Subject: Robot for next season

Hello,

We supply toys to a supermarket chain that settles its range and terms with us anew every year. For next season it wants a remote control humanoid toy robot for children from six, 100,000 a year. The chain changes the accent colour from one year to the next, so that must be possible with the rest of the toy untouched.

The robot runs on hard indoor floors and obeys our existing infrared handset (940 nm, 38 kHz carrier) from up to 50° either side of straight ahead. It goes forward and back at 0.1 m/s or more, turns on the spot, and should look as if it strides. It must not topple when it starts or stops. It speaks, plays music and reacts to a hand held in front of it. The child poses the head (40° each way) and the arms (120° forward, 70° out to the side). They stay where they are put, also with a 10 g accessory in the hand.

With its arms hanging, it has to fit a space 300 mm high, 190 mm wide and 100 mm deep in our box, and weigh no more than 450 g. One charge gives an hour of play. It charges from our micro-USB cable, whose plug has a grip of 8.5 by 10.6 mm. An adult must be able to change the battery with a household tool, and nothing small may come loose while doing so.

EN 71-1 and EN 62115 apply. The test house pulls on fingers and thumbs with 90 N, pushes a foot sideways with 30 N, twists the head against the end of its travel with 1 N m, and pushes each limb against its stops with 10 N. Nothing may break off.

Please send us your proposal.

Kind regards

**Design reasoning**

## What the floor asks

I plan for 405 g, so 4.0 N. I allow 10% of that as floor drag, 0.4 N, and 0.2 N for a gentle start at 0.05 g. Each foot then has to push with 0.3 N. The test loads are far larger, and they size the skeleton.

## Striding without lifting a foot

| Question | Option | At the brief's limits | Result |
|---|---|---|---|
| Gait | Legs that lift | 109 mm legs swinging ±10° step 2 × 109 × sin 10° = 38 mm; 0.1 m/s takes 2.6 steps a second, each throwing the weight over one foot | Topples easily |
| | A motor car in each foot | All wheels stay down; opposite running turns it | Chosen |
| Reduction | Single-start worm | Locks, so a child who pushes the robot scrubs its tyres or loads the teeth | Rejected |
| | Spur gears | Can be driven backwards | Chosen |
| Battery | Three AA NiMH, about 27 g each | 405 − 10 + 81 = 476 g | Too heavy |
| | Lithium pouch cell, 10 g | 405 g | Chosen |
| Posed joints | Click detents | Hold only in steps | Rejected |
| | Squeezed rubber rings | Hold anywhere | Chosen |

When the feet run in turn, one moves up to 38 mm ahead of the other and the legs swing.

## Keeping the body upright on two moving feet

Each leg is one rigid shell between hip and ankle. A 3 mm wire link, its pivots 15 mm ahead of the leg's and 4 mm below them, makes a parallelogram that keeps torso and sole parallel. Alone, it would still let both legs lean the same way and carry the body 19 mm forward. A rocker in the pelvis therefore makes them swing oppositely. The ankles lie plumb under the hips, so both legs shorten equally and both soles stay level.

The 30 N side push acts about 129 mm below the hip shaft: 3.9 N m. A 5 mm shaft has a section modulus of 12.3 mm³ and sees 315 MPa where it enters the thigh. Mild steel yields at about 235 MPa, so it is bolt steel hardened to class 8.8, 640 MPa. Its 4 mm clip groove, 13 mm deeper, sees about 200 MPa before the notch. The shaft runs 20.7 mm deep in the thigh, where the edge pressure on ABS is at least 6 × 3,870 / (20.7² × 5) = 11 MPa; the bore's taper and the clip's slot add to that.

## A motor car inside a shoe

A size 130 motor lies across the foot, parallel to the axles, so plain spur gears suffice. Stages of 10:26 and three times 9:24 give 49.3:1.

- **Speed:** 127 rpm on 22 mm tyres is 0.146 m/s. That takes 6,260 rpm, which the motor reaches on a well-charged cell: with 0.16 A through 6 Ω, (4.0 − 0.96) / 6 × 12,500 = 6,300 rpm. With the cell down to 3.3 V, (3.3 − 0.96) / 6 × 12,500 = 4,900 rpm still gives 0.11 m/s, before the driver's own losses.
- **Torque:** each axle needs 0.3 N × 11 mm = 3.3 mN m. The motor's 0.7 mN m × 49.3 × 0.66 gives 23.
- **Teeth:** the driver limits a jammed motor to 0.35 A, or 32 mN m at the axle. On the last wheel's 6 mm pitch radius that is 5.3 N. I make that wheel 4 mm wide; a form factor of 0.25 gives 5.3 / (4 × 0.5 × 0.25) = 11 MPa, where moist PA6 yields at about 40.

The gearbox is the foot's chassis. It carries both axles, the ankle bearing and the link's lug, and the shoe only clamps its two ears. The axles stand 50 mm apart. I estimate the weight 110 mm up and 22 mm ahead of the drive axle, so the front wheels lift at 22 / 110 = 0.2 g. Starts and stops are ramped over 0.3 s, which is 0.05 g.

## Arms that stay put, and the pull on them

Neck and shoulders turn on acetal pegs with an O-ring squeezed 24%. Shoulder spread and elbow have rings squeezed 20%. A straight arm held level needs about 25 mN m with its accessory: 10 g at 98 mm, plus about 31 g at half that. I estimate 80 mN m of friction in the shoulder.

I check four places against the 90 N pull:

- **Finger cement:** 90 N over a 30 mm perimeter, 2.9 mm deep: 1.0 MPa.
- **Wrist flange:** about 23 mm² bears, 3.9 MPa; bending its ears makes 15.
- **Shoulder peg:** 90 N × 14.5 mm on 41 mm³ at the ring's groove, 32 MPa before the notch; acetal yields at about 65.
- **Thumb:** a shoulder screw's head bears on 7.5 mm², 12 MPa.

The first three are pulls along the arm. Across it, against a spread stop, 90 N × 98 mm would break the peg at 215 MPa. Please ask the test house where it holds the toy; if by the torso, the shoulder must be redesigned.

At the neck, a lug on the peg meets moulded stops at 8.6 mm radius. There 1 N m makes 116 N on 5.9 mm², or 20 MPa. The limbs' stops must still be worked out for 10 N, which makes 0.98 N m at a shoulder.

## One receiver for handset and hand

One 38 kHz receiver takes both the handset's signals and the echoes of two 940 nm emitters. The emitters sit behind a black polycarbonate window that passes infrared, and the receiver's lens stands in an open ring in its middle. White ABS leaks infrared, so a hood with carbon black parts emitters and receiver. From the lens's tip, the ring's rim lies 2.8 mm out and 1.4 mm ahead, which leaves a view of 63° to each side.

The main board carries the motor driver, amplifier, sound memory and charger. These, the USB socket and the emitters aren't in the model yet. Two wires run down each leg close to the hip and ankle axes, where they flex least. The eye wires pass through the neck peg's 5.1 mm bore.

## What each piece is made of

At 100,000 a year, nearly everything is moulded. Shells part along the limbs, so bosses, wells and most pivots lie along the draw. Faces are drafted, and the shells' walls are mostly 1.2 to 2 mm.

| Pieces | Material | Process |
|---|---|---|
| Torso, helmet, limbs, shoes, battery door, sensor ring | White ABS | Injection moulding |
| Caps, thigh panels, flank trims, hand guards, button | Red ABS | Injection moulding |
| Chest plate | ABS | Moulded, painted |
| Gearbox halves, speaker clamp | Natural ABS | Injection moulding |
| Ear pods, sensor hood | Black ABS | Injection moulding |
| Visor, chest window | PC | Moulded in polished cavities |
| Pegs, rocker, wheels, motor pinion, middle gears | Acetal | Injection moulding |
| First and axle gears | PA6 | Injection moulding |
| Tyres | TPE | Injection moulding |
| Hip shaft | 23MnB4 | Cut, grooved, hardened |
| Idler axles | C10C wire | Cut, knurled |
| Drive axles | S235 hexagon bar | Sawn, pointed |
| Links | S235 wire | Bent |
| Boards | FR4 | Soldered |

The accent colour sits in eleven separate mouldings, so a new colour means only new granulate in their tools. Motors, cell, speaker, switches, connectors, infrared receiver, gear pins, O-rings, foam pads, clips and screws are bought.

## Closing it, and opening it again

Gearboxes, legs, arms and head are built first. Speaker, main board, rocker and hip shaft go into the torso's rear half. The legs slide onto the shaft and are clipped from behind, then arms and head are laid in and all leads but the cell's are plugged. The front half closes over them with six screws. The cell goes in last and covers the top two of these, so it also comes out first in service. Its door is held by a waisted screw: the 2 mm thread cannot fall back through the door's 1.7 mm hole.

## Against the brief

| Target | Verdict |
|---|---|
| 300 × 190 × 100 mm | Met with the feet side by side: 265 × 166 × 90 |
| 450 g | 405 g estimated; to be weighed |
| 0.1 m/s | 0.146 well charged, 0.11 near empty before the driver's losses, which may take at most 0.29 V; to be tested |
| Turning, striding look | To be tested |
| No toppling | 0.05 g against an estimated 0.2 g; to be tested |
| Handset from 50° | 63° at the lens's tip only; to be tested |
| Speech, music, reaction to a hand | Speaker and receiver drawn; amplifier, sound memory and emitters not yet; range to be tested |
| Head 40°, arms 120° and 70° | Met: stops at 45°, 150° and 80° |
| Holding 10 g | To be tested; friction is estimated |
| One hour | 0.5 Ah / 0.45 A = 1.1 h; thin, to be tested; if short, cell and bay must grow |
| Micro-USB grip | 0.1 mm a side in a port of 8.7 × 12 mm with rounded corners; thin, and a square grip touches them at the floor: to be widened, then tested |
| Battery change | One captive screw, cross-head screwdriver; after 2.1 mm its thread must lift the door and not wind back through it, to be tested; failing that, it needs a longer waist |
| New accent colour | Met |
| Test loads, EN 71-1, EN 62115 | To be tested; under 90 N along the arm the shoulder's saddle sees at least 31 MPa, and ABS yields at about 40; across the arm, against a spread stop, 90 N would break the shoulder peg |

These weak spots stay open. The shoulder peg's saddle takes the whole bending moment of the 90 N pull. At 3.8 mm it would see an edge pressure of at least 6 × 90 × 14.1 / (3.8² × 10.1) = 52 MPa, where ABS yields at about 40, so an arm could break off. I make it 5.5 mm long, with the ring's 1.9 mm groove in its middle. Bending then makes 6 × 90 × 15.5 × 5.5 / ((5.5³ − 1.9³) × 10.1) = 29 MPa and the pull itself 90 / (3.6 × 10.1) = 2 MPa, together at least 31 MPa, as the ring's lead-in notches at the parting add to that. That is still thin, and the back's skin may sink over so thick a saddle. I must work out the notches, lengthen the saddle if they demand it, and core it into ribs. The two middle gears run acetal on acetal, which wears; the second must become PA6 and the axle gear acetal, so that no pair runs on its own kind. With all play taken up, the gears' contact ratio falls to about 1.02, so the moulded shaft centres must be measured. The sole clears the floor by only 1.5 mm, which suits hard floors and not rugs.

design.py (build123d, millimetres) builds the pieces and their assembly, and ends with product, the parts list, where each made piece names the folder of its shop programs. Its other words: bodies: what moves as one, the first standing still; joins: how the copies of a body hold; joints: a tree, each at 0 in the pose drawn; holds_by: the pair that keeps a setting, or hand, or load; stops: copies that meet at the end of a range; loops: pins that close a linkage; couples: gears, screws, belts and cables; followers: pushed along until they touch; rolls: how it runs on the floor; cables: drawn only; order: each copy with the way it comes from, and how far; show: about six seconds of the product at work; along: threaded on before the wire is fixed; yearly: how many are made in a year; spec: the ratings, loads, sizes and flows of such a product; turn: leaves its place by turning; drives: what moves each axis; tools: tool points with their payload. Part 1 of 4:

FILE: design.py
"""Infrared humanoid toy robot. Each foot is a small motor car; head, arms and thumbs are posed by hand."""
import math
from collections import namedtuple
from functools import cache

from build123d import *


# ---------------------------------------------------------------- moulding
WALL, LEG_WALL, HELMET_WALL, BOSS_WALL, RIB = 1.5, 2, 1.8, 1.2, 1.1
DRAFT, END_DRAFT, PIN_DRAFT = 0.8, 1.5, 0.6
SHUT_DRAFT = 4.5  # the sides of a hidden slot or window, where steel shuts on steel
GLUE = 0.08  # cement line under a trim
GROOVE, GROOVE_DEPTH = 0.7, 0.4
SMOOTH = 99  # as an ease: the blend takes the whole of both sides
SIDE, FRONT = Plane.YZ, Plane.XZ  # limbs part on the first, trunk, caps and hands on the second
Screw = namedtuple("Screw", "d length head head_high pilot spigot boss well")
BIG = Screw(2.6, 8, 4.9, 2.1, 2.15, 4.2, 5.2, 5.3)
SMALL = Screw(2, 6, 3.8, 1.6, 1.65, 3.6, 4.3, 4.2)
SPIGOT, SEAT = 0.8, 2.1  # a boss enters the other half so far; a screw's head bears so far from the parting

# ---------------------------------------------------------------- axes, as (y, z) on a leg's parting
LEG_X = 28
KNEE, ANKLE = (-7.3, 92), (8, 34)
HIP = (ANKLE[0], 143)  # plumb over the ankle, which keeps both soles on one level through the stride
STRIDE = 10
LINK_ARM = (-15, -4)  # the body's weight lies between hip and link, and takes up the play of both
LINK_TOP, LINK_FOOT = ((y + LINK_ARM[0], z + LINK_ARM[1]) for y, z in (HIP, ANKLE))
SHOULDER, SHOULDER_TILT = (42.5, 0, 208), 17.5
UPPER_ARM, ELBOW_BENT = 32, 24
NECK_RANGE, SWING_RANGE, SPREAD_RANGE, ELBOW_RANGE, THUMB_RANGE = 45, (45, 150), 80, 80, 40
CUT, KEEP = Mode.SUBTRACT, Mode.INTERSECT

# ---------------------------------------------------------------- legs
# rows: z, ease, front, back, (outer, inner) width, front corner (across, deep, lean), back corner, rise toward the back
LIMB_EASES, LEG_FILLET = [1.2, 1.2, 1.2, 1.2], LEG_WALL / 2  # the fillet lies in the shell's inside corners
THIGH = [
    (97.3, 0, -27.6, 4.5, (12.2, 14.7), (3, 3.5, 0.7), (3, 3, 0.5), 0),
    (100, 0.5, -30, 6, (14.2, 16.8), (3.5, 4, 1), (3, 3, 0.5), 0),
    (114, 1, -28.8, 8, (14, 16.8), (3.3, 4, 1.2), (3, 3, 0.5), -3),
    (118, 1, -28, 8.8, (13.7, 15), (3.3, 4, 1.2), (3, 3, 0.5), -3),
    (130, SMOOTH, -24, 11.8, (11.7, 14.6), (3, 3.5, 1.2), (3, 3.6, 0.5), -4),
    (135, 2, -20.8, 13, (10.8, 12.6), (3, 3.2, 1.2), (3, 3.8, 0.5), -3),
    (146, 2, -14, 13.6, (9.4, 12.4), (3, 3.2, 1), (3, 3.8, 0.5), 0),
    (151.4, SMOOTH, -10.2, 11.8, (8.6, 9.4), (3, 3, 0.8), (3, 3.6, 0.5), 0),
    (153.5, 0, -2.6, 6.6, (6, 7.4), (2.6, 2.5, 0.5), (2.6, 2.5, 0.5), 0),
]
KNEE_NECK = [(z, 0, -21.5, 3.8, (10.2, 11), (3, 3.5, 0.5), (2.5, 2.5, 0.4), 0) for z in (85, 102)]
KNEE_GUARD = [
    (78, 0, -6, 6.5, (12.6, 13.2), (2.5, 2.5, 0.4), (2.5, 2.5, 0.4), 0),
    (90, SMOOTH, -6, 11, (13.4, 14.4), (2.5, 2.5, 0.4), (2.5, 2.5, 0.4), 0),
    (99.2, 0, -6, 9.3, (13, 14), (2.5, 2.5, 0.4), (2.5, 2.5, 0.4), 0),
]
SHIN = [
    (32.8, 0, -14.6, 29.2, (19, 19), (6.5, 6.5, 1), (5, 5, 1), -0.6),
    (43, SMOOTH, -15.2, 31, (19.5, 19.5), (6, 6, 1), (5, 5.5, 1), -2),
    (53, SMOOTH, -22.2, 29, (19.3, 19.3), (5, 7, 1), (5, 6, 1), -1),
    (62, 3, -21.6, 16.5, (16.8, 16.6), (3.8, 6.5, 1), (4, 5, 0.8), 10),
    (72, SMOOTH, -23.4, 11.5, (15.6, 16.2), (4, 7, 1), (4, 4, 0.8), 6),
    (84, 0.6, -29, 7, (15.5, 16.5), (4, 8, 1.2), (3, 3, 0.6), 1.5),
    (89.5, 0, -24, 4.4, (12.2, 13), (3, 4, 1), (3, 3, 0.5), 0),
]
KNEE_R, KNEE_FACE = 10.2, (16.6, 18)
ANKLE_R, ANKLE_RIM, ANKLE_FACE = 15, 16.6, 23.3
SHIN_LINES = [[(-21, 77.3), (-7.5, 75.8), (-3.5, 69.4), (1.4, 63.6), (21, 60.2)], [(1.4, 63.6), (8.8, 52.8), (26.5, 50.3)]]
PANEL = [(-7, 148.4, 2), (-14.4, 138, SMOOTH), (-22.2, 124, SMOOTH), (-24.4, 111, SMOOTH), (-12, 102.8, SMOOTH), (2, 108, SMOOTH), (7.5, 130, SMOOTH),
         (9.6, 146, 2), (3, 150, 2)]
PANEL_HIGH, PANEL_FALL, PANEL_PEGS = 3.6, 0.135, [(-11, 114), (-8, 128)]
PANEL_SCREW, PANEL_SEAT = (-1, 122), 13.5
LEG_SCREWS = [(KNEE, 14.6), ((-14, 52), 16), ((17, 53), 16.5)]  # place, depth of the pilot
RUNNING, PIN_PLAY = 0.2, 0.14  # play of moulded journals, and of moulded bores on steel pins
HIP_D, HIP_BOSS, HIP_FACE, HIP_END = 5, 8.4, 13.4, 7.3  # the shaft enters the thigh's inner face and ends blind in the outer half
CLIP_D, CLIP_GROOVE, CLIP_THICK = 9, 4, 0.7  # DIN 6799
TRUNNION = BIG.well + 2 * BOSS_WALL
ANKLE_O_RING, ANKLE_GAP, ANKLE_PLAY = (8, 1.5), 1.3, 0.05  # 70 Shore, squeezed 13% and greased: 20 mN m, which damps the body's sway
LINK_D, LINK_BEND, LINK_X, LINK_KNEE, LINK_ENDS = 3, 4.5, -6.5, (-0.8, KNEE[1]), (-18.5, 5)
LINK_GUIDES, LINK_LUG = (46, 126), 3.4  # heights of the ribs that guide it, and half the width of its lug on the gearbox
KEEPER_Z, KEEPER_ARM, KEEPER_ROOT = 131, 3, 10  # the T rib that keeps its upper end in the pelvis: height, arms, and root in the thigh's wall
ROCKER_Z, ROCKER_ARM, ROCKER_BALL, ROCKER_THICK, ROCKER_PIN = 133, 16.6, 5, 3.2, 3
LEG_WIRES, PLUG_WINDOW = (1.3, 148.6), (-3, 3.6, 145.8, 151)  # the window passes a motor's plug

# ---------------------------------------------------------------- feet: rings of corners (x, y, z) from toe to heel, the outer half
SOLE_Z, FOOT_WALL, FOOT_INNER = 1.5, 1.4, 0.93
DECK, DECK_FALL = (-24, 36.4), 0.16
CUP_FLARE = 15  # the back of the ankle's cup follows its flared mouth
FOOT_EASES = [2, 3, SMOOTH, SMOOTH, 2, 2]
FOOT = [
    (0, [(0, -39), (12, -37.5), (18, -31), (22.5, -20), (23.5, 15), (21, 34.5), (14, 37.8), (0, 38.8)]),
    (0.8, [(0, -44.8, 4.3), (14.5, -42.5, 4.3), (21, -34, 4), (24.8, -22, 3.6), (25.5, 15, 3.4), (23.3, 36.3, 3.4), (15.5, 40.2, 3.4), (0, 41.2, 3.2)]),
    (0.5, [(0, -48.6, 14.4), (18.5, -45.8, 14), (24, -37.5, 11), (26, -22, 6.4), (26.2, 15, 6), (23.8, 36.6, 6), (16, 40.5, 6), (0, 41.4, 5.6)]),
    (1, [(0, -47.4, 24.4), (17, -44.6, 24), (22.3, -36.5, 23), (25.8, -20, 20), (25.8, 15, 17), (23, 35.6, 16), (15.5, 40.1, 16), (0, 41, 16)]),
    (SMOOTH, [(0, -43.5, 30.6), (14, -40.5, 29.8), (19.5, -33, 29.4), (24.3, -19, 31.5), (24.5, 14, 27.5), (21.5, 34, 24.5), (14, 39.5, 24.5),
              (0, 40.5, 24.8)]),
    (0, [(0, -23.5), (9, -23), (15, -20.5), (20.5, -14), (21, 12), (18, 29), (12, 33), (0, 34)]),
]
TONGUE = [
    (31, 0, -29, -12, (11, 11), (3, 4, 0.8), (2.5, 2.5, 0.3), 0),
    (39, SMOOTH, -25, -12, (10.3, 10.3), (2.5, 3.5, 0.8), (2.5, 2.5, 0.3), 0),
    (43.2, 0, -22.4, -12, (9.2, 9.2), (2, 2.5, 0.5), (2.5, 2.5, 0.3), 0),
]
INSTEP = [(0, -23), (13, -22), (19.7, -10.5), (19.9, 2), (14.6, 2.5), (14.3, 25), (0, 25.4)]  # the opening that shin and gearbox pass
SHIN_SWEEP = [(-24, 47), (-21.3, 43), (-18.4, 39), (-16.3, 34.6), (-15.4, 28.8), (-12, 28), (-6, 25.2), (27, 25.2),
              (27, 47)]  # the tongue stands off the shin for the stride
FOOT_BAND = [(-41, 40), (-37.6, 29), (-35.5, 22.5, 2), (-25, 19.5, 3), (-12, 17, 3), (-6, 6.8), (34.6, 6.8), (33.2, 21, 2), (25, 15), (-3.5, 15),
             (-11, 23.5, 3), (-24, 25.8, 2), (-30.5, 27.4, 1), (-31.4, 31, 1), (-28.5, 40)]
HEEL_MARK = [(13.5, 8.4), (22.5, 8.4), (22.5, 13), (20, 13), (19.5, 10.8), (13.5, 10.8)]
FOOT_SCREWS = [((-41, 17), 17), ((34, 20.6), 16)]

# ---------------------------------------------------------------- foot drive
WHEEL_D, RIM_D, WHEEL_X, WHEEL_WIDE, SLEEVE_D, SLEEVE_LONG = 22, 18, 13.8, 4.6, 5, 3.6
TYRE_ROOM, TIP_ROOM = 0.7, 0.25  # bosses stand so far off a tyre, which grows on its rim, and off a gear's tips
IDLER_D, IDLER_X, IDLER_WIDE = 12, 8, 4
AXLE, IDLER_AXLE, AXLE_AF, AXLE_DEEP, AXLE_POINT = (22, WHEEL_D / 2), (-28, IDLER_D / 2), 2.5, 2.4, 0.5
MODULE, PIN_D, PIN_LONG, BACKLASH = 0.5, 2, 16, 0.05
MOTOR_TEETH, FIRST_TEETH, PINION_TEETH, WHEEL_TEETH = 10, 26, 9, 24  # 49.3 : 1 in four stages
PINION_SHIFT, WHEEL_SHIFT, PINION_ADDENDUM = 0.35, -0.3, 0.95
FIRST_CENTRES, CENTRES = 9.17, 8.27  # contact ratio 1.34, and 1.02 at least with all play taken up
GEAR_WIDE, PINION_WIDE, GEAR_STEP, FIRST_GEAR_X = 2, 3, 2.6, 12.5
GATE_POCKET = (3.4, 2, 0.5)  # in a wheel's face, for the gate's vestige: its distance from the axis, diameter and depth
SLEEVE_PLAY, SLEEVE_LEAD = 0.12, 0.3  # the pins are pressed into the cover; the case's sleeves take their free ends with this play and lead-in
LAST_WIDE, LONG_PINION = 4, 4.6
MOTOR_AT, MOTOR_X = (-11, 15.2), 8.5
MOTOR_D, MOTOR_FLATS, MOTOR_LONG, MOTOR_SHAFT, MOTOR_NOSE, MOTOR_TAB = 20.1, 15.1, 25, 9, 6.1, 6.6  # size 130
CASE_WALL, CASE_HALF, CASE_EAR = 1.2, 13.6, 1.8
CASE_FILLET = CASE_WALL / 2  # inside; the outside has one wall more
FOOT_SINK = CASE_EAR - SPIGOT - 0.2  # the shoe's screws sit so much deeper, for the ears between its bosses
CASE = [(-34.5, 3.1), (28, 3.1), (30, 6), (30, 15), (21, 28), (15.5, 38), (11.5, 41.4), (4.5, 41.4), (-2.5, 34), (-3.6, 27.4), (-15, 27.2), (-26, 25.5),
        (-36, 13), (-36, 5)]
CASE_SCREWS = [(-24, 18), (13.5, 24.8)]
PIN_ENDS = (17.5, 17.5, 12.6)

# ---------------------------------------------------------------- torso. rows: z, ease, then corners (x, depth) from the parting to the middle
TRUNK_EASES = [2, 2, 3, 3, 2, 2]
CHEST = [
    (155.3, 0, (27.2, 0), (26, 12), (17, 17.3), (9, 20.5)),
    (156.4, 0.4, (28, 0), (26.8, 12.6), (17.3, 18.2), (9, 21.2)),
    (160.2, 0.4, (27.8, 0), (26.6, 12.4), (17.3, 18.2), (9, 21.2)),
    (161.4, 0.3, (25.2, 0), (23.8, 11), (17, 17), (9, 21)),
    (165.2, 0.3, (25.2, 0), (23.8, 11), (18, 16.5), (9, 21)),
    (178.5, 0.6, (32.4, 0), (30.6, 12), (26, 17.3), (10, 23.6)),
    (191.5, 3, (34.6, 0), (33, 12.5), (28.5, 18), (9, 25.6)),
    (205, SMOOTH, (30.2, 0), (29.6, 12), (24, 17.5), (8, 23.2)),
    (216.5, SMOOTH, (26.4, 0), (26, 9), (20.5, 13), (8, 16.5)),
    (219.6, 0, (23.5, 0), (23.1, 3.5), (18, 6.5), (8, 8.5)),
]
BACK_Y = 19
BACK = [
    (155.3, 0, (27.2, 0), (26, 11), (20, 16), (15, BACK_Y - 1)),
    (156.4, 0.4, (28, 0), (26.8, 11.6), (20.5, 16.8), (15, BACK_Y)),
    (160.2, 0.4, (27.8, 0), (26.6, 11.4), (20.5, 16.8), (15, BACK_Y)),
    (161.4, 0.3, (25.2, 0), (24.9, 10.5), (20.5, 16), (15.5, BACK_Y)),
    (165.2, 0.3, (25.2, 0), (24.9, 10.5), (21.5, 16), (16, BACK_Y)),
    (178.5, 0.6, (32.4, 0), (32.1, 11), (29, 16), (25, BACK_Y)),
    (191.5, 3, (34.6, 0), (33.6, 11), (31, 16), (27.5, BACK_Y)),
    (216, 1.5, (26.6, 0), (26.2, 11), (25, 15.5), (22.5, BACK_Y)),
    (219.6, 0, (23.5, 0), (23.1, 8), (21.5, 11.5), (19, 14)),
]
PELVIS_EASES = [1.5, 1.5, 2, 2, 1.5, 1.5]
PELVIS = [
    (127.2, 0, (8.5, 0), (8.2, 2.5), (6.8, 4.4), (4, 5.4)),
    (130.5, SMOOTH, (13.2, 0), (12.8, 6), (10.5, 9.4), (5, 11)),
    (138.5, 1, (14.3, 0), (14, 9.5), (11.5, 13.4), (6, 14.8)),
    (152.3, 1, (14.3, 0), (14, 14), (12.5, 18.3), (7, 20.2)),
    (162, 0, (14.3, 0), (14, 14), (12.5, 18), (7, 19.8)),
]
RUMP = [
    (127.2, 0, (8.5, 0), (8.3, 7.5), (7, 10), (4, 11)),
    (130.5, SMOOTH, (13.2, 0), (12.9, 11.5), (10.8, 14.2), (5, 15.2)),
    (138.5, 1, (14.3, 0), (14, 13.5), (11.5, 15.8), (6, 16.6)),
    (152.3, 1, (14.3, 0), (14, 14), (12.5, 16.2), (7, 17.4)),
    (162, 0, (14.3, 0), (14, 14), (12.5, 16), (7, 17)),
]
APRON_BACK, APRON_EASES = 11, [0.4, 0.6, 1.5, 1.5, 0.6, 0.4]
APRON = [
    (138.2, 0, (7.4, 0), (7.2, 3), (5, 4.4), (2.5, 4.7)),
    (143, 0.5, (13.1, 0), (12.9, 4), (8, 6.8), (3, 7.3)),
    (152.2, 0.5, (13.7, 0), (13.5, 8.5), (10.5, 10.3), (4, 11)),
    (157, 0, (13.3, 0), (13.1, 8.5), (10, 10.6), (4, 11.4)),
]
BUCKLE = [
    (152.5, 0, (17.7, 0), (17.3, 18.6), (11, 21.3), (4, 22.3)),
    (158, 1, (15.1, 0), (14.7, 20.2), (10, 22.2), (4, 22.8)),
    (164.2, 0.5, (12, 0), (11.6, 21.8), (8.5, 22.8), (4, 23.2)),
    (166.6, 0, (8.2, 0), (7.8, 21), (6.2, 21.8), (3.6, 22.1)),
]
BUCKLE_PANEL = [(5.9, 163.8), (10.2, 163), (15.9, 153.2), (11.3, 153.2), (8.3, 156.4), (4.9, 156.9)]
BELT_PANEL = [(13.6, 160.9), (25.4, 159.6), (25.4, 157), (16.8, 156.1)]
BELLY_PANELS = [[(0, 154.2), (3.6, 154.2), (4.6, 155.4), (7.5, 155.2), (10.3, 152), (7, 148.7), (0, 148.7)],
                [(0, 147.9), (6.3, 147.9), (6.7, 142.6), (3.4, 140), (0, 140)],
                [(0, 157.4), (3.2, 157.4), (3.9, 156.2), (3, 155), (0, 155)]]
BELLY_LINES = [[(7, 180.2), (12.7, 174), (14.4, 171.8)], [(8.4, 174.2), (12.4, 174.2)], [(6.5, 168.7), (13, 168.7)], [(15.6, 165), (15, 162)]]
BUTTON_Z, BUTTON_R, BUTTON_FACE = 174, 4.6, 27
FLANK = [(-24, 168.5), (-17.5, 165.5), (9.5, 165.5), (10.5, 178.2), (-15, 178.2), (-25, 170.5)]
PLATE_BACK, PLATE_EASES = 4, [0, 0.5, 2, 2, 0.5, 0]
PLATE = [
    (177.6, 0, (12.4, 0), (12, 18), (10, 19), (5, 19.4)),
    (183, 0.5, (20, 0), (19.6, 16), (13, 24), (5.5, 24.5)),
    (187.5, SMOOTH, (27, 0), (26.6, 13.6), (21.5, 22), (6, 25.2)),
    (194.5, 0.6, (29.2, 0), (28.8, 14.2), (25.6, 18.8), (6, 24.4)),
    (206, SMOOTH, (23.8, 0), (23.5, 14.8), (21, 17), (6.5, 21.4)),
    (217.2, SMOOTH, (22.6, 0), (22.3, 7.6), (19.8, 11.8), (9, 15)),
    (220.7, 0, (20.5, 0), (20.3, 1.5), (18, 4), (9, 5.5)),
]
PLATE_LINES = [[(5.6, 181.5), (5.6, 187.4), (7.2, 189.6), (6.8, 191.6)], [(7.5, 204), (7.6, 209.3), (9, 212.2), (9.4, 215.4)]]
VEE = [(0, 186), (3.4, 187.2), (6, 191), (7, 193.4), (22.4, 201.4), (20.6, 207.6), (5, 202.4)]
VEE_PANE = [(7.8, 196.2), (19.8, 202.4), (19, 205.2), (7.4, 201.4)]
EYE_Z, RING_D, RING_SEAT, RING_FACE, EMITTERS = 200.7, 8, 29.3, 31.4, [(11.5, 200), (-11.5, 200)]

# ---------------------------------------------------------------- inside the torso
TORSO_SCREWS = [((x * s, z), depth) for (x, z), depth in (((15, 208), 16.5), ((18.8, 163.6), 13.5), ((5.4, 150), 17.5))
                for s in (1, -1)]  # the top pair lies under the cell, which so comes out first
PEG_D, PEG_BORE, PEG_FLANGE, PEG_KEY = 10.1, 5.1, 13, 12.2
LUG_REACH, LUG_HALF = 9.6, 20  # the lug is a sector: its radius, and half its angle
PEG_STEPS = (-4.4, -1.65, 6.2, 9.4)  # along the peg from the cap's face: key, journal, flange, end
LUG_AHEAD = 45  # a shoulder peg's lug points so far forward of the hanging arm
PEG_RING, PEG_O_RING, PEG_GAP = 3.2, (8, 1.5), 1.14  # 70 Shore, squeezed 24%: 80 mN m dry, 30 greased in the neck
FACE_O_RING, FACE_GAP = (7, 2), 1.6  # 60 Shore, squeezed 20%: 90 mN m dry in the shoulders, 45 greased in the elbows
CAP_FACE, NECK_Z = -12.2, 220.3
CELL, CELL_X, CELL_Z, CELL_TAPE = (37, 25, 6), -1.9, 200.4, 4  # pouch cell 602535, its protection board taped to one end
BAY, BAY_FLOOR, BAY_WALL, CELL_PAD = (-20.7, 18.4, 12.8), 10.3, 1.3, 4  # the bay's two sides and half its height
CELL_SOCKET, PLUG_NICHE = (20.5, 191.4), (23.6, 202.2)  # the socket faces the door, in a niche of the bay: its side and top
DOOR_THICK, DOOR_LAP, DOOR_TABS = 2, 1.2, (191.6, 202.6)
DOOR_LEDGE = 1  # the back's wall over the door's tabs, which so leave the cell room to swell
DOOR_SCREW, DOOR_SCREW_LONG, DOOR_WAIST = (20.8, 204.6), 10, (1.4, 4)  # the waist's diameter, and how far it goes
BUTTON_SEAT, PLATE_PEGS = 21.4, [(16, 190), (-16, 190)]
WINDOW_SCREWS, WINDOW_SEAT, RING_SPIGOT = [(18, 202.9), (-18, 202.9)], 16, 6.2
HOOD, HOOD_FRONT, HOOD_WALL, EMITTER_TUBE = (4.25, 192.9, 205), 28.1, 1.2, (6.6, 21.1)  # half width, bottom and top; a tube's diameter and front
RECEIVER, RECEIVER_LENS, RECEIVER_PINS = (5, 6.95, 2.8), 2, [(k * 2.54, 194.7) for k in (-1, 0, 1)]  # Vishay Minicast
SPEAKER_Z, SPEAKER_D, SPEAKER_Y, SPEAKER_RIM = 171.7, 28, 16.7, 1.1
GASKET, GASKET_GAP = 1.5, 1
BOARD, BOARD_HOLE, MAIN_Y, SENSOR_Y, EYES_Y = 1.2, 2.2, 7.2, -15.4, -10
MAIN_Z, SENSOR_Z, EYES_Z = 177, 187, 244  # the height of each board's origin
PLUG_PITCH, SOCKET_HIGH, PLUG_HIGH, TAIL, TAIL_OFF = 2, 6, 8, 3.4, 0.55  # JST PH
SOCKETS = {"left motor": (8.6, 163), "right motor": (-8.6, 163), "speaker": (0, 163)}
FINE_PITCH, FINE_SOCKET_HIGH, FINE_PLUG_HIGH = 1, 4.25, 6.3  # JST SH: it has no tails to meet the cell's bay, and its plug passes the neck peg
EYES_SOCKET, SENSOR_SOCKET, SENSOR_LEAD, SENSOR_WAYS = (-11.4, 191), (0, 191), (0, 188), 6
TACT_HIGH, TACT_TRAVEL, BUTTON_PLAY, SLIDE_TRAVEL = 4.3, 0.3, 0.3, 2  # the play keeps the button off its switch
MAIN_POSTS = [(17.5, 184.6), (-17.5, 184.6)]
MAIN_BOARD = [(0, 159), (13, 159), (13, 166), (16, 169), (24, 169), (25, 171), (25, 191), (23.4, 195), (0, 195)]
SWITCH_AT, SOCKET_AT, PORT_FLOOR, MIC_AT = (21, 175.6), (-21, 175.6), 13.4, (-12, 182.8)
SWITCH_FLOOR, SLIDE_LEVER = 16.5, 8  # the lever stands 3 out of its pocket's floor, and a little proud of the back
PORT = (8.7, 12)  # takes a USB micro-B plug's 8.5 x 10.6 grip
SENSOR_POSTS = [(10, 183), (-10, 183)]
SENSOR_BOARD = [(0, 169), (8, 169), (14.5, 178), (14.5, 203.5), (8, 204), (5, 206), (0, 206)]

# ---------------------------------------------------------------- head
HELMET_Y, HELMET_EASES = 2.4, [SMOOTH] * 6
FACE = [
    (220.4, 0, (9.5, 0), (9.2, 7.5), (6.5, 13), (2.5, 15.2)),
    (225, SMOOTH, (15.6, 0), (15.1, 10.5), (10.5, 20.5), (4, 25)),
    (235, SMOOTH, (19.6, 0), (19.1, 11.5), (14.2, 23.2), (5.2, 28.3)),
    (247, SMOOTH, (20, 0), (19.5, 11), (14.1, 21.6), (5.2, 26.2)),
    (256.5, SMOOTH, (15.8, 0), (15.4, 8.5), (11, 17), (4, 20.6)),
    (263, SMOOTH, (8, 0), (7.8, 4.5), (5.8, 9), (2.2, 11)),
    (264, 0, (3, 0), (2.9, 1.5), (2.1, 3), (0.8, 3.6)),
]
NAPE = [(z, ease, *((x, 0.66 * depth) for x, depth in corners)) for z, ease, *corners in FACE]
VISOR = [(0, -25, 225.6, SMOOTH), (9.5, -20.5, 227.2, SMOOTH), (16, -12.6, 232, 0.6), (18.4, -10, 243.4, 0.6), (11.8, -16.6, 251, 0.4), (6.3, -21.9, 247, 0.4)]
VISOR_APEX = (0, 8, 239)  # its edges point here, so that it seats like a keystone
CREST = [(0, 252.6), (2.2, 252.8), (4.4, 256), (3.2, 259), (4.2, 268), (0, 268)]
CHEEK = [(8.6, 219), (10.5, 224.5, SMOOTH), (17, 230), (24, 230), (24, 219)]
EAR_Z, EAR_R, EAR_FACE, FIN_TOP = 234.4, 6.8, 25.6, 252.4
HELMET_SCREWS = [((10.2, 226), 8), ((-10.2, 226), 8), ((0, 257), 14)]
EYES_POST, EYES_BOARD = (0, 251), [(0, 234), (11, 234), (11, 246), (4, 254), (0, 254)]
EYES, EYES_LEAD = (7.5, 241.5), (0, 237)

# ---------------------------------------------------------------- arms, about the shoulder, the arm hanging along -z
CAP_EASES = [1, 2, SMOOTH, 2, SMOOTH, 2, 2, 1]
CAP = [  # depth, ease, corners (x, z)
    (0, 0, [(CAP_FACE, -13.4), (-7.5, -14.6), (4, -12), (13.2, -4.2), (14.4, 5), (11.8, 12), (5, 17), (CAP_FACE, 15.6)]),
    (4, 1, [(-12.1, -13.3), (-7.5, -14.5), (3.9, -11.9), (13.1, -4.15), (14.3, 5), (11.7, 11.9), (4.6, 16.7), (-12.1, 15.3)]),
    (9, 1.5, [(-12, -13), (-7.5, -14), (3.5, -11.2), (12.4, -4), (13.2, 4.6), (10.6, 10.9), (3.6, 14.2), (-12, 13.6)]),
    (12.8, 0, [(-11.7, -11), (-8.5, -11.8), (2.5, -9.4), (10.6, -3.8), (11, 3.8), (9.6, 9.4), (1.5, 12), (-11.7, 11.6)]),
]
CAP_PANEL, CAP_HIGH = [(-9.6, -9.6, 1), (1.5, -8, SMOOTH), (9.4, -3.3, 1), (8.8, 8.4, 1.5), (0, 11, SMOOTH), (-10.9, 10.2, 1)], 15
DRUM_R, HUB_R, DRUM_HALF, PIVOT_D = 11.3, 6.8, 6.1, SMALL.well + 2 * BOSS_WALL
STEM_WIDE, STEM_WALL = (6.3, 4.6), 2.4
STEM = [(z, 0, -5.7, 5.7, STEM_WIDE, (1.8, 1.8, 0.15), (1.8, 1.8, 0.15), 0) for z in (-20.5, -2)]
BICEP = [
    (-27, 0, -4.9, 13, (11, 8.6), (3, 3, 0.4), (2, 2, 0.4), -2.5),
    (-21, 0.6, -10.7, 13.2, (12, 10), (3.5, 4, 1), (2.5, 2.5, 0.5), 0),
    (-17.8, SMOOTH, -9, 11.4, (10.5, 9.5), (3, 4, 1), (3, 3, 0.5), 0),
    (-15.2, 0, -6.4, 7.4, (7.5, 6), (2, 2, 0.3), (2, 2, 0.3), 0),
]
BICEP_SCREW = (1.5, -20.4)
ELBOW_R, EYE_HALF, ELBOW_ENDS = 7, 4.6, (12.4, 10.5)
ELBOW_LUG, ELBOW_LUG_AHEAD = (1.1, 8.7, 3), 28  # half width, reach, height a side
# about the elbow, the forearm hanging along -z
FOREARM = [
    (-36, 0, -7, 7.5, (8.4, 6.8), (2.5, 2.5, 0.5), (2.5, 2.5, 0.5), 0),
    (-32, 0.6, -8.8, 10.4, (11.4, 8.2), (3, 3.5, 0.8), (2.5, 2.5, 0.5), 1),
    (-22, 1.5, -10, 12.2, (12.6, 9.8), (3.5, 4, 1), (2.5, 2.5, 0.5), 1),
    (-12, SMOOTH, -11.3, 13.8, (13.4, 12), (3.5, 4, 1), (2.5, 2.5, 0.5), 3),
    (-5.8, 0, -6, 12.4, (11.8, 9.8), (2.5, 2.5, 0.5), (2.5, 2.5, 0.5), 4),
]
FOREARM_SCREW = (-1, -27.4)
FOREARM_LINES = [[(-5.5, -31), (0.5, -28.6), (6, -12.6), (12, -11.2)]]
FOREARM_STEP = [(2.5, -8.6), (2.5, -12), (3.5, -14), (3.6, -20.5), (6, -21.3), (6.5, -26.5), (2.8, -29.5), (2.9, -31.2), (13, -31.6), (13, -8.2)]
WRIST_Z, WRIST, HAND_HALF = -36.6, (2.8, 3.5), 9.7
HAND = [(-6.5, WRIST_Z), (7.5, WRIST_Z), (11.8, -48.5), (11.8, -59), (7.5, -63.3), (-1, -63.3), (-1.6, -54), (-3.4, -51), (-10, -49.6), (-11.2, -41)]
HAND_SCREW, KNUCKLE, GUARD_PEG = (5, -49), (2.8, -59.5), -54.5
KNUCKLE_LINE, THUMB_LINE = [(6.9, -59.2), (11.2, -61.8)], [(-14.4, -50.3), (-10.7, -48.9), (-6.6, -50.2)]
FINGER_Z, FINGER_PITCH = -66.2, 5.3
FINGER_TANG, TANG_TOP = (0.8, 5.8, 5), -60.4  # x from, x to, half its width
FINGER = [(-10.6, 0, 1.5, 1.1, 1.1), (-10, SMOOTH, 2.8, 2.3, 2.3), (-5, 1, 2.9, 2.3, 2.3), (-1, 1, 2.9, 2.75, 2.8), (6, 0.8, 2.9, 2.75, 3.4),
          (7.4, 0, 2.1, 1.8, 2.2)]  # x, ease, half width, up, down
THUMB_AT, THUMB_R, THUMB_Y, THUMB_THICK, THUMB_PIN = (-6.3, -44), 3.2, -7.5, 4.7, 3
THUMB_STUD = (-10.7, -51.4)
THUMB_SHOULDER, THUMB_HEAD = 8.8, (4.4, 1.1)  # its pivot is a shoulder screw
THUMB_CORD, THUMB_SEAT = 1, (4.64, 1.15)  # its O-ring and the counterbore that squeezes it
THUMB = [(-3.9, -46), (-8.7, -42), (-13.4, -45.8), (-13.8, -52), (-9.6, -59.2), (-6, -59.4), (-4.4, -56.6), (-7.4, -52), (-7, -49.2)]
GUARD_ROOT = -9
GUARD = [
    (-60.2, 0, -8.6, 8.6, (22.2, 0), (1.6, 2, 0.4), (1.6, 2, 0.4), 0),
    (-49.5, 1.2, -11.6, 11.6, (23.3, 0), (2.4, 3.4, 0.4), (2.4, 3.4, 0.4), 0),
    (-36.5, 0, -11.6, 11.6, (18.2, 0), (2, 3, 0.4), (2, 3, 0.4), 0),
]
GUARD_BAND = [(-4.6, -37.6, 1), (9, -35.8), (18, -35.8), (18, -62), (11.95, -62), (11.95, -50.4, 0.8), (0, -49.4, 0.6), (-3.6, -46.9, 1), (-8.8, -46.3, SMOOTH),
              (-8.6, -38.6, SMOOTH)]


# ---------------------------------------------------------------- forms that all mouldings share

def lean(degrees):
    return math.tan(math.radians(degrees))


def spans(corners, eases):
    """Splits a run of corners into straights and blends. A span lists its poles as (corner, part of the way to the next)."""
    cuts = []
    for length, a, b in zip(corners, eases, eases[1:]):
        start, end = min(a / length, 0.4), min(b / length, 0.4)
        if SMOOTH in (a, b):
            start, end = (0.5, 0.5) if a == b else (1 - end, end) if a == SMOOTH else (start, 1 - start)
        cuts.append((start, 1 - end))
    found = []
    for k, (start, end) in enumerate(cuts):
        following = (k + 1) % len(cuts)
        if SMOOTH not in eases[k:k + 2]:
            found.append([(k, start), (k, end)])
        if eases[k + 1]:
            found.append([(k, end), (k, 1), (following, cuts[following][0])])
    return found


def poles(points, eases, closed):
    """The poles of each span of a polygon with eased corners."""
    points, eases = (points + points[:1], [*eases, eases[0]]) if closed else (points, [0, *eases, 0])
    lengths = [(b - a).length for a, b in zip(points, points[1:])]
    return [[points[k] + (points[k + 1] - points[k]) * t for k, t in span] for span in spans(lengths, eases)]


def curve(points):
    return Edge.make_line(*points) if len(points) == 2 else Edge.make_bezier(*points)


def patch(grid):
    if len(grid) == len(grid[0]) == 2:
        (a, b), (d, c) = grid
        if abs((b - a).cross(d - a).normalized().dot(c - a)) < 1e-8:
            return Face(Wire.make_polygon([a, b, c, d]))
    return Face.make_bezier_surface(grid)


def sculpt(net, across, closed=False):
    """A solid over a net of sections, each (ease, corners). across: the ease of each corner. An open net is a half, flat on its parting."""
    rows = [poles(points, across, closed) for _, points in net]
    steps = [sum((q - p).length for p, q in zip(a[1], b[1])) / len(a[1]) for a, b in zip(net, net[1:])]
    grids = [[[[p + (q - p) * t for p, q in zip(rows[k][j], rows[k + 1][j])] for k, t in band] for j in range(len(rows[0]))]
             for band in spans(steps, [0, *(ease for ease, _ in net[1:-1]), 0])]
    faces = [patch(grid) for band in grids for grid in band]
    ends = [[] if closed else [Edge.make_line(row[0][0], row[-1][-1])] for row in (rows[0], rows[-1])]
    faces += [Face(Wire([*map(curve, row), *end])) for row, end in zip((rows[0], rows[-1]), ends)]
    if not closed:
        faces.append(Face(Wire([curve([line[k] for line in band[k]]) for k in (0, -1) for band in grids] + ends[0] + ends[1])))
    return Solid(Shell(faces))


def swollen(net, by, closed=False, past=1.0):
    """The net with all its faces moved outward. A half then runs on past its parting, so that it cuts cleanly."""
    rows = [points for _, points in net]
    count, middle = len(rows[0]), [sum(row, Vector()) / len(row) for row in rows]
    area = lambda k: sum(((a - middle[k]).cross(b - middle[k]) for a, b in zip(rows[k], rows[k][1:] + rows[k][:1])), Vector()).normalized()
    turn = math.copysign(1, area(0).dot(middle[-1] - middle[0]))
    moved = []
    for k, row in enumerate(rows):
        moved.append([])
        for j, p in enumerate(row):
            normals = [(((row[(j + dj) % count] - p).cross(rows[k + dk][j] - p) * (dj * dk * turn)).normalized())
                       for dj in (1, -1) for dk in (1, -1) if 0 <= k + dk < len(rows) and (closed or 0 <= j + dj < count)]
            cap = area(k) * (turn if k else -turn) if k in (0, len(rows) - 1) else Vector()
            shift = cap * by
            for _ in range(12):
                miss = sum((n * (by - n.dot(shift)) for n in normals), Vector()) / len(normals)
                shift += miss - cap * miss.dot(cap)
            moved[-1].append(p + shift)
    if not closed:
        up = (rows[0][-1] - rows[0][0]).cross(rows[-1][0] - rows[0][0]).normalized()
        up *= math.copysign(1, up.dot(rows[0][1] - rows[0][0]))
        for old, new in zip(rows, moved):
            for rim, beside in ((0, 1), (-1, -2)):
                way = old[rim] - old[beside]
                new[rim] = new[beside] - way * (((new[beside] - old[rim]).dot(up) + past) / way.dot(up))
    return [(ease, row) for (ease, _), row in zip(net, moved)]


def room(net, across, wall=WALL, closed=False, blend=0):
    """The hollow of a sculpted shell. blend: the ease of its corners."""
    inner = lambda ease: ease if ease in (0, SMOOTH) else blend
    return sculpt([(inner(ease), row) for ease, row in swollen(net, -wall, closed)], [inner(ease) for ease in across], closed)


def drafted(net, pull):
    """Tilts the two end sections of an upright half, which gives its top and bottom their draft."""
    tilt = lambda row, way: (row[0], [p + Vector(0, 0, way * lean(END_DRAFT) * abs(p.dot(pull))) for p in row[1]])
    return [tilt(net[0], 1), *net[1:-1], tilt(net[-1], -1)]


def grown(outline, by):
    """A polygon with each side moved outward."""
    points = [Vector(*p[:2]) for p in outline]
    turn = math.copysign(1, sum(a.cross(b).Z for a, b in zip(points, points[1:] + points[:1])))
    normals = [(b - a).normalized().cross(Vector(0, 0, turn)) for a, b in zip(points, points[1:] + points[:1])]
    moved = [p + (a + b) * (by / (1 + a.dot(b))) for p, a, b in zip(points, normals[-1:] + normals, normals)]
    return [(p.X, p.Y, *old[2:]) for p, old in zip(moved, outline)]


def stack(plane, outline, levels, ease=0):
    """An outline, its corners (u, v) or (u, v, ease), lofted through levels (height, inset) or (height, inset, ease)."""
    net = [((*level, 0)[2], [plane.from_local_coords((*p[:2], level[0])) for p in grown(outline, -level[1])]) for level in levels]
    return sculpt(net, [(*p, ease)[2] for p in outline], closed=True)


def pad(plane, outline, start, end, draft=DRAFT, ease=0):
    """An outline extruded with draft. It narrows toward its end, or widens if the draft is negative."""
    return stack(plane, outline, [(start, 0), (end, abs(end - start) * lean(draft))], ease)


def tub(plane, outline, start, end, radius, draft=DRAFT, ease=0):
    """A pad that is rounded where its sides meet its end."""
    side = end - math.copysign(radius, end - start)
    inset = lambda height: abs(height - start) * lean(draft)
    return stack(plane, outline, [(start, 0), (side, inset(side)), (end, inset(end), SMOOTH), (end, inset(end) + radius)], ease)


def notch(plane, outline, start, end):
    """The cutter of a slot or window that has this outline at its end, and opens toward its start."""
    return pad(plane, outline, end, start, -SHUT_DRAFT)


def oblong(u0, u1, v0, v1):
    return [(u0, v0), (u1, v0), (u1, v1), (u0, v1)]


def both_sides(half):
    """The whole of an outline that is given for u >= 0."""
    return [*half, *((-u, *rest) for u, *rest in half[::-1] if u)]


def stroke(path, width):
    """The outline of a rib or groove along a path."""
    points = [Vector(*p) for p in path]
    normals = [(b - a).normalized().cross(Vector(0, 0, 1)) for a, b in zip(points, points[1:])]
    sides = [(a + b) * (width / 2 / (1 + a.dot(b))) for a, b in zip(normals[:1] + normals, normals + normals[-1:])]
    return [(p.X, p.Y) for p in [p + s for p, s in zip(points, sides)] + [p - s for p, s in zip(points, sides)][::-1]]


def turned(plane, at, profile, side=1):
    """A profile of corners (radius, height) or (radius, height, ease), revolved about the plane's normal through at."""
    points = [plane.from_local_coords((at[0], at[1] + p[0], side * p[1])) for p in profile]
    section = Face(Wire([curve(span) for span in poles(points, [(*p, 0)[2] for p in profile], True)]))
    return Solid.revolve(section, 360, Axis(plane.from_local_coords((*at, 0)), plane.z_dir))


def post(plane, at, d, start, end, draft=-DRAFT):
    """A round boss or core pin, of diameter d at its start. It widens toward its end."""
    return turned(plane, at, [(0, start), (d / 2, start), (d / 2 - abs(end - start) * lean(draft), end), (0, end)])


def polar(radius, degrees, at=(0, 0)):
    return at[0] + radius * math.cos(math.radians(degrees)), at[1] + radius * math.sin(math.radians(degrees))


def swung(point, degrees, at=(0, 0)):
    u, v = point[0] - at[0], point[1] - at[1]
    return polar(math.hypot(u, v), math.degrees(math.atan2(v, u)) + degrees, at)


def saddle(origin, way, d, length):
    """A bore that lies in a parting."""
    return Solid.make_cylinder(d / 2, length, Plane(origin, z_dir=way))


def well_boss(plane, at, side, screw, start=-2):
    return post(plane, at, screw.well + 2 * BOSS_WALL, start * side, 30 * side)


def well(plane, at, side, screw):
    """The hole that a screw's head sinks into, with the socket for the other half's spigot."""
    r, s, w = screw.d / 2 + 0.15, screw.spigot / 2 + 0.08, screw.well / 2
    return turned(plane, at, [(0, -1), (s, -1), (s, SPIGOT + 0.1), (r, SPIGOT + 0.1), (r, SEAT), (w, SEAT), (w + 0.45, 32), (0, 32)], side)


def pilot_boss(plane, at, side, screw, start=-2):
    return post(plane, at, screw.boss, start * side, 30 * side)


def spigot(plane, at, side, screw, base=0):
    r = screw.spigot / 2
    return turned(plane, at, [(0, base + 0.5), (r, base + 0.5), (r, 0.2 - SPIGOT), (r - 0.2, -SPIGOT), (0, -SPIGOT)], side)


def pilot(plane, at, side, screw, depth, start=0):
    """The pilot hole of a tapping screw, cored on down to the wall."""
    return post(plane, at, screw.pilot, side * (start - 1), side * depth, PIN_DRAFT)


def other_hand(piece):
    """The mirror image of a left piece."""
    with BuildPart() as right:
        add(piece.mirror(Plane.YZ))
    return right.part


def limb_net(rows, side):
    """Sections of a limb's outer (1) or inner (-1) half, with chamfered corners front and back."""
    net = []
    for z, ease, front, back, widths, nose, tail, rake in rows:
        wide = widths[side < 0]
        corners = [(0, front), (wide - nose[0], front + nose[2]), (wide, front + nose[1]), (wide, back - tail[1]), (wide - tail[0], back - tail[2]), (0, back)]
        net.append((ease, [Vector(side * x, y, z + rake * (y - front) / (back - front)) for x, y in corners]))
    return drafted(net, SIDE.z_dir)


def trunk_net(rows, side, parting=0):
    """Sections of a front (1) or rear (-1) half that is the same left and right: corners (x, depth) from the parting to the middle."""
    net = [(ease, [Vector(x, -side * depth, z) for x, depth in [*corners, *((-x, depth) for x, depth in corners[::-1] if x)]]) for z, ease, *corners in rows]
    return [(ease, [p + Vector(0, parting, 0) for p in row]) for ease, row in drafted(net, FRONT.z_dir)]


def face_of(net, across, by=0, closed=False):
    """A sculpted solid with its skin moved outward or inward: raised panels and grooves are cut from it."""
    return sculpt(swollen(net, by, closed), across, closed)


def lines(plane, paths, start, end, floor):
    """Panel lines, down to a floor that follows the skin."""
    return [pad(plane, stroke(path, GROOVE), start, end, -1.2) - floor for path in paths]


def flipped(outline):
    return [(-u, *rest) for u, *rest in outline]


def ring_of(radius, count, at=(0, 0), start=0):
    return [polar(radius, start + 360 * k / count, at) for k in range(count)]

# ---------------------------------------------------------------- legs

def leg_half(side):
    """Thigh, knee and shin are one rigid shell. The foot's gearbox swings on its trunnion."""
    inner = side < 0
    nets = [limb_net(rows, side) for rows in (THIGH, KNEE_NECK, KNEE_GUARD, SHIN)]
    open_shin = limb_net([(SHIN[0][0] - 5, *SHIN[0][1:]), *SHIN], side)
    face = KNEE_FACE[inner]
    knee_dish = [(0, 12), (KNEE_R + 0.3, 12), (KNEE_R + 2.8, 18), (0, 18)]
    knee_middle = [(4.6, face - 1.4), (3.9, face - 0.2, 0.5), (0, face - 0.2)] if inner else [(4.7, face - 1.3), (3.4, face + 0.1, SMOOTH), (0, face + 0.1)]
    knee_disc = [(0, 9), (KNEE_R, 9), (KNEE_R - 0.4, face - 2, 1.2), (KNEE_R - 2.2, face, 0.6), (6.6, face, 0.5), (5.6, face - 1.4), *knee_middle]
    ankle_dish = [(0, ANKLE_RIM + 1.2), (ANKLE_R + 0.6, ANKLE_RIM + 1.2), (ANKLE_R + 3, 21), (0, 21)]
    ankle_middle = [(11.6, ANKLE_FACE, 0.8), (8.6, ANKLE_FACE, 0.6), (7.4, ANKLE_FACE - 3.6),
                    (0, ANKLE_FACE - 3.6)] if inner else [(12, ANKLE_FACE), (0, ANKLE_FACE)]
    ankle_disc = [(0, ANKLE_RIM), (ANKLE_R, ANKLE_RIM), (ANKLE_R - 0.1, ANKLE_RIM + 2.8, 0.8), *ankle_middle]
    ankle_hollow = [(0, 14), (13.5, 14), (13.4, ANKLE_RIM + 1.8, LEG_FILLET), (11.2, ANKLE_FACE - WALL, LEG_FILLET)]
    ankle_hollow += [(9.8, ANKLE_FACE - WALL, LEG_FILLET), (8.6, ANKLE_FACE - 5), (0, ANKLE_FACE - 5)] if inner else [(0, ANKLE_FACE - WALL)]
    shoulder, root = CASE_HALF + (ANKLE_PLAY if inner else ANKLE_GAP - ANKLE_PLAY), ANKLE_FACE - (4.4 if inner else 0.9)
    trunnion = [(0, 0), (TRUNNION / 2, 0), (TRUNNION / 2 + 0.15, shoulder), (5.4, shoulder), (5.5, root), (0, root)]
    r, clip = (HIP_D + PIN_PLAY) / 2, CLIP_D / 2 + 0.3
    hip_bore = [(r + 0.11, 0), (r, HIP_FACE - 0.7), (r + 0.7, HIP_FACE), (0, HIP_FACE)] if inner else [(r + 0.5, 0), (r + 0.06, 1.2), (r, HIP_END + 0.3), (0, HIP_END + 0.3)]
    with BuildPart() as hollow:
        add([room(net, LIMB_EASES, LEG_WALL, blend=LEG_FILLET) for net in (*nets[:3], open_shin)])
        add(turned(SIDE, KNEE, [(0, 10.5), (KNEE_R + 1.4, 10.5), (KNEE_R + 4.5, 18), (0, 18)], side), mode=CUT)
        add(post(SIDE, ANKLE, 2 * ANKLE_R + 5, side * ANKLE_RIM, side * 22), mode=CUT)
        add(turned(SIDE, KNEE, [(0, 8), (KNEE_R - 1.7, 8), (KNEE_R - 2, face - 2.8, LEG_FILLET), (0, face - 2.8)], side))
        add([(well_boss if inner else pilot_boss)(SIDE, at, side, BIG) for at, _ in LEG_SCREWS], mode=CUT)
        add(pad(SIDE, stroke([LEG_SCREWS[1][0], polar(7, 215, LEG_SCREWS[1][0])], 3.2 if inner else RIB), -2 * side, 20 * side, -0.6),
            mode=CUT)  # ties that boss to the shin
        add([post(SIDE, HIP, HIP_BOSS, -2 * side, side * 20), pad(SIDE, stroke([HIP, polar(8, 0, HIP)], HIP_BOSS - 1.4), -2 * side, side * 20, -DRAFT)], mode=CUT)
        if inner:
            add([pad(SIDE, grown(ball_slot(), 1.4), -8, -16, -DRAFT, 1), *map(link_guide, LINK_GUIDES)], mode=CUT)
        else:
            add(pilot_boss(SIDE, PANEL_SCREW, side, SMALL, PANEL_SEAT - 6.6), mode=CUT)
    with BuildPart() as leg:
        add([sculpt(net, LIMB_EASES) for net in nets])
        add([turned(SIDE, KNEE, knee_dish, side), turned(SIDE, ANKLE, ankle_dish, side)], mode=CUT)
        add(turned(SIDE, KNEE, knee_disc, side))
        if inner:
            add([post(SIDE, HIP, HIP_BOSS + 0.4, -7, -HIP_FACE, DRAFT), pad(SIDE, grown(ball_slot(), 1.3), -8.2, -HIP_FACE, DRAFT, 1)])
        else:
            add(post(SIDE, PANEL_SCREW, 6.4, 11, PANEL_SEAT, DRAFT))
        add(hollow.part, mode=CUT)
        add(turned(SIDE, ANKLE, ankle_disc, side))
        add(turned(SIDE, ANKLE, ankle_hollow, side), mode=CUT)
        add(turned(SIDE, ANKLE, trunnion, side))
        add(turned(SIDE, HIP, [(0, 0), *hip_bore], side), mode=CUT)
        add(pad(SIDE, oblong(HIP[0] - clip, 20, HIP[1] - clip, HIP[1] + clip), -side, side * (CLIP_THICK + RUNNING) / 2), mode=CUT)  # the clip goes in from behind
        if inner:
            add([well(SIDE, at, side, BIG) for at in (ANKLE, *(at for at, _ in LEG_SCREWS))], mode=CUT)
            add(stride_slot(), mode=CUT)
            add([pad(SIDE, ball_slot(), -7.9, -16, -0.3, 0.6), pad(SIDE, oblong(*PLUG_WINDOW), -5, -16, -DRAFT, 0.6)], mode=CUT)
        else:
            add([spigot(SIDE, at, side, BIG) for at in (ANKLE, *(at for at, _ in LEG_SCREWS))])
            add(link_keeper())
            add([pilot(SIDE, at, side, BIG, depth - 1.2) for at, depth in (*LEG_SCREWS, (ANKLE, 8.6))], mode=CUT)
            add([post(SIDE, ANKLE, BIG.well - 0.2, 9, 25), *(post(SIDE, at, 3.1, 8, 17, 0) for at in PANEL_PEGS)], mode=CUT)
            add(post(SIDE, PANEL_SCREW, SMALL.pilot, PANEL_SEAT + 1, PANEL_SEAT - 5.5, PIN_DRAFT), mode=CUT)
            add(lines(SIDE, SHIN_LINES[:1], 12, 21, face_of(nets[3], LIMB_EASES, -GROOVE_DEPTH)), mode=CUT)
            add(lines(SIDE, SHIN_LINES[1:], 12, 21, face_of(nets[3], LIMB_EASES, -GROOVE_DEPTH + 0.1)), mode=CUT)
            cone = turned(SIDE, ANKLE, [(0, 15), (ANKLE_R - 0.3, 15), (ANKLE_R - 0.5, ANKLE_RIM + 2.7), (11.7, ANKLE_FACE - 0.1), (11, 26), (0, 26)])
            add(lines(SIDE, [[polar(11, a, ANKLE), polar(15.4, a, ANKLE)] for a in range(0, 360, 30)], ANKLE_RIM + 3.3, 25, cone), mode=CUT)
    return leg.part


def ball_slot():
    half = (ROCKER_BALL + PIN_PLAY) / 2 - 0.02
    return oblong(HIP[0] - half, HIP[0] + half, ROCKER_Z - half - 0.5, ROCKER_Z + half + 0.5)


def link_middle(z):
    """The middle of the link's sway in the leg, at a height."""
    end = LINK_FOOT if z < LINK_KNEE[1] else LINK_TOP
    return end[0] + (LINK_KNEE[0] - end[0]) * (z - end[1]) / (LINK_KNEE[1] - end[1]) + 0.2


def link_guide(z):
    """A notched rib that holds the link in its place while the leg is filled, and keeps it from working inward."""
    y = link_middle(z)
    notch = pad(SIDE, oblong(y - 2.7, y + 2.7, z - 2, z + 2), LINK_X - LINK_D / 2 - RUNNING, 0, -15)
    return pad(SIDE, oblong(y - 4.6, y + 4.6, z - RIB / 2, z + RIB / 2), LINK_X + 1, -20, -0.6) - notch


def link_keeper():
    """A T rib that reaches across the parting to the link, and keeps its upper end from working outward, out of the pelvis."""
    y, tip = link_middle(KEEPER_Z), LINK_X + LINK_D / 2 + RUNNING
    tee = both_sides([(KEEPER_ARM, -RIB / 2), (KEEPER_ARM, RIB / 2), (RIB / 2, RIB / 2), (RIB / 2, KEEPER_ARM)])
    return pad(SIDE, [(y + u, KEEPER_Z + v) for u, v in tee], tip, KEEPER_ROOT, -PIN_DRAFT)


def stride_slot():
    """The link's upper end meets the ends of this slot, which stops the stride."""
    r, (a, b) = LINK_D / 2 + 0.03, (swung(LINK_TOP, way * STRIDE, HIP) for way in (1, -1))
    with BuildPart() as slot:
        with BuildSketch(SIDE.offset(-8)):
            SlotArc(Edge.make_three_point_arc(a, LINK_TOP, b), 2 * r)
            SlotArc(Edge.make_three_point_arc(swung(LINK_TOP, STRIDE - 3, HIP), LINK_TOP, swung(LINK_TOP, 3 - STRIDE, HIP)), 2 * r + 0.6)
        extrude(amount=-9)
    return slot.part


@cache
def make_left_leg_outer():
    return leg_half(1)


@cache
def make_left_leg_inner():
    return leg_half(-1)


@cache
def make_left_thigh_panel():
    """A hollow boss on the thigh. Two pegs place it, and one screw holds it."""
    thigh = limb_net(THIGH, 1)
    slope = Plane((THIGH[2][4][0] + THIGH[2][0] * PANEL_FALL, 0, 0), x_dir=(0, 1, 0), z_dir=(1, 0, PANEL_FALL))
    outline = [(y, z * math.hypot(1, PANEL_FALL), ease) for y, z, ease in PANEL]
    with BuildPart() as hollow:
        add(stack(slope, outline, [(-6, -0.2), (0.3, 1.3), (PANEL_HIGH - 1.8, 2.35), (PANEL_HIGH - 1.3, 2.7, SMOOTH), (PANEL_HIGH - 1.3, 3.3)]))
        add([*(post(SIDE, at, 2.96, 13, 22, 0) for at in PANEL_PEGS), well_boss(SIDE, PANEL_SCREW, 1, SMALL, PANEL_SEAT)], mode=CUT)
    with BuildPart() as panel:
        add(stack(slope, outline, [(-5, -1.3), (0.8, 0, 0.4), (PANEL_HIGH, 2.2)]))
        add(hollow.part, mode=CUT)
        add(face_of(thigh, LIMB_EASES, GLUE), mode=CUT)
        add([turned(SIDE, at, [(0, 14.6), (1.48, 14.6), (1.44, 10.7), (1.2, 10.2), (0, 10.2)]) for at in PANEL_PEGS])
        add([post(SIDE, PANEL_SCREW, SMALL.d + 0.3, 12, 16, 0), post(SIDE, PANEL_SCREW, SMALL.well, PANEL_SEAT + BOSS_WALL, 22)], mode=CUT)
        add(pad(slope, stroke([(-19.5, 120), (-14, 123.5), (-9, 138), (-3, 146), (2.5, 146)], GROOVE), PANEL_HIGH - 0.3, PANEL_HIGH + 1, -12), mode=CUT)
        add(pad(slope, [(-23, 127.5), (-18.2, 127.5), (-13, 138.6), (-17.5, 139.6)], PANEL_HIGH - 2, PANEL_HIGH + 1, -10)
            - stack(slope, outline, [(-1, 0), (0.8, 0.4), (PANEL_HIGH + 2, 3.9)]), mode=CUT)
    return panel.part


def make_ankle_disc():
    r, peg = 11.7, BIG.well / 2 + 0.07
    with BuildPart() as disc:
        add(turned(Plane.XY, (0, 0), [(0, -0.2), (peg - 1.1, -0.2), (peg - 1.05, -4), (peg - 0.3, -4), (peg - 0.06, -3.6), (peg, 0), (r, 0), (r - 0.4, 2, 0.5),
                                      (8.2, 2, 0.3), (7.4, 1),
                                      (5.8, 1), (5.2, 2.1, 0.3), (3.6, 2.1, 0.3), (3.1, 1.3), (2.6, 1.3), (2, 2, 0.5), (0, 2)]))
    return disc.part


def link_corners(way):
    """The corners of a link's centre line, from the pelvis to the foot."""
    return [Vector(way * x, *at) for x, at in ((LINK_ENDS[0], LINK_TOP), (LINK_X, LINK_TOP), (LINK_X, LINK_KNEE), (LINK_X, LINK_FOOT), (LINK_ENDS[1], LINK_FOOT))]


@cache
def make_left_link():
    """Steel wire with both ends bent into pivots. With the leg it makes a parallelogram, which keeps the sole level. It bows past the knee's screw."""
    corners = link_corners(1)
    with BuildPart() as link:
        with BuildLine():
            start = corners[0]
            for before, corner, after in zip(corners, corners[1:], corners[2:]):
                coming, going = (corner - before).normalized(), (after - corner).normalized()
                back = LINK_BEND * lean(coming.get_angle(going) / 2)
                Line(start, corner - coming * back)
                start = TangentArc(corner - coming * back, corner + going * back, tangent=coming) @ 1
            Line(start, corners[-1])
        with BuildSketch(Plane(corners[0], z_dir=SIDE.z_dir)):
            Circle(LINK_D / 2)
        sweep()
        chamfer([face.edge() for face in link.faces().filter_by(GeomType.PLANE)], ROD_CHAMFER)
    return link.part


def make_rocker():
    """Its balls lie in both thighs, so that one leg goes back as the other goes forward."""
    r = ROCKER_PIN / 2
    with BuildPart() as rocker:
        add(turned(Plane.XY, (0, 0), [(0, -3.8), (r - 0.3, -3.8), (r, -3.5), (r, -1.85), (2.2, -1.85), (2.2, 1.6), (2.1, 5.05), (r, 5.05), (r, 6.8),
                                      (r - 0.3, 7.1), (0, 7.1)]))
        with BuildSketch():
            Polygon(*both_sides([(0, -3.4), (ROCKER_ARM - 2.6, -1.8), (ROCKER_ARM, -1.8), (ROCKER_ARM, 1.8), (ROCKER_ARM - 2.6, 1.8), (0, 3.4)]), align=None)
        extrude(amount=ROCKER_THICK / 2, both=True)
        with Locations((ROCKER_ARM, 0, 0), (-ROCKER_ARM, 0, 0)):
            Sphere(ROCKER_BALL / 2)
    return rocker.part


def rod(d, length):
    with BuildPart() as wire:
        Cylinder(d / 2, length)
        chamfer(wire.edges().filter_by(GeomType.CIRCLE), ROD_CHAMFER)
    return wire.part


CLIP_X = LEG_X - CLIP_THICK / 2
CLIP_SEAT, ROD_CHAMFER, AXLE_LONG = (CLIP_X - 0.02, CLIP_X + CLIP_THICK + 0.03), 0.3, 2 * (WHEEL_X + AXLE_DEEP)
HIP_SHAFT, IDLER_ROD = 2 * (LEG_X + HIP_END), 2 * CASE_HALF


def make_hip_shaft():
    with BuildPart() as shaft:
        add(rod(HIP_D, HIP_SHAFT))
        for way in (1, -1):
            add(turned(Plane.XY, (0, 0), oblong(CLIP_GROOVE / 2, HIP_D, *CLIP_SEAT), way), mode=CUT)
    return shaft.part
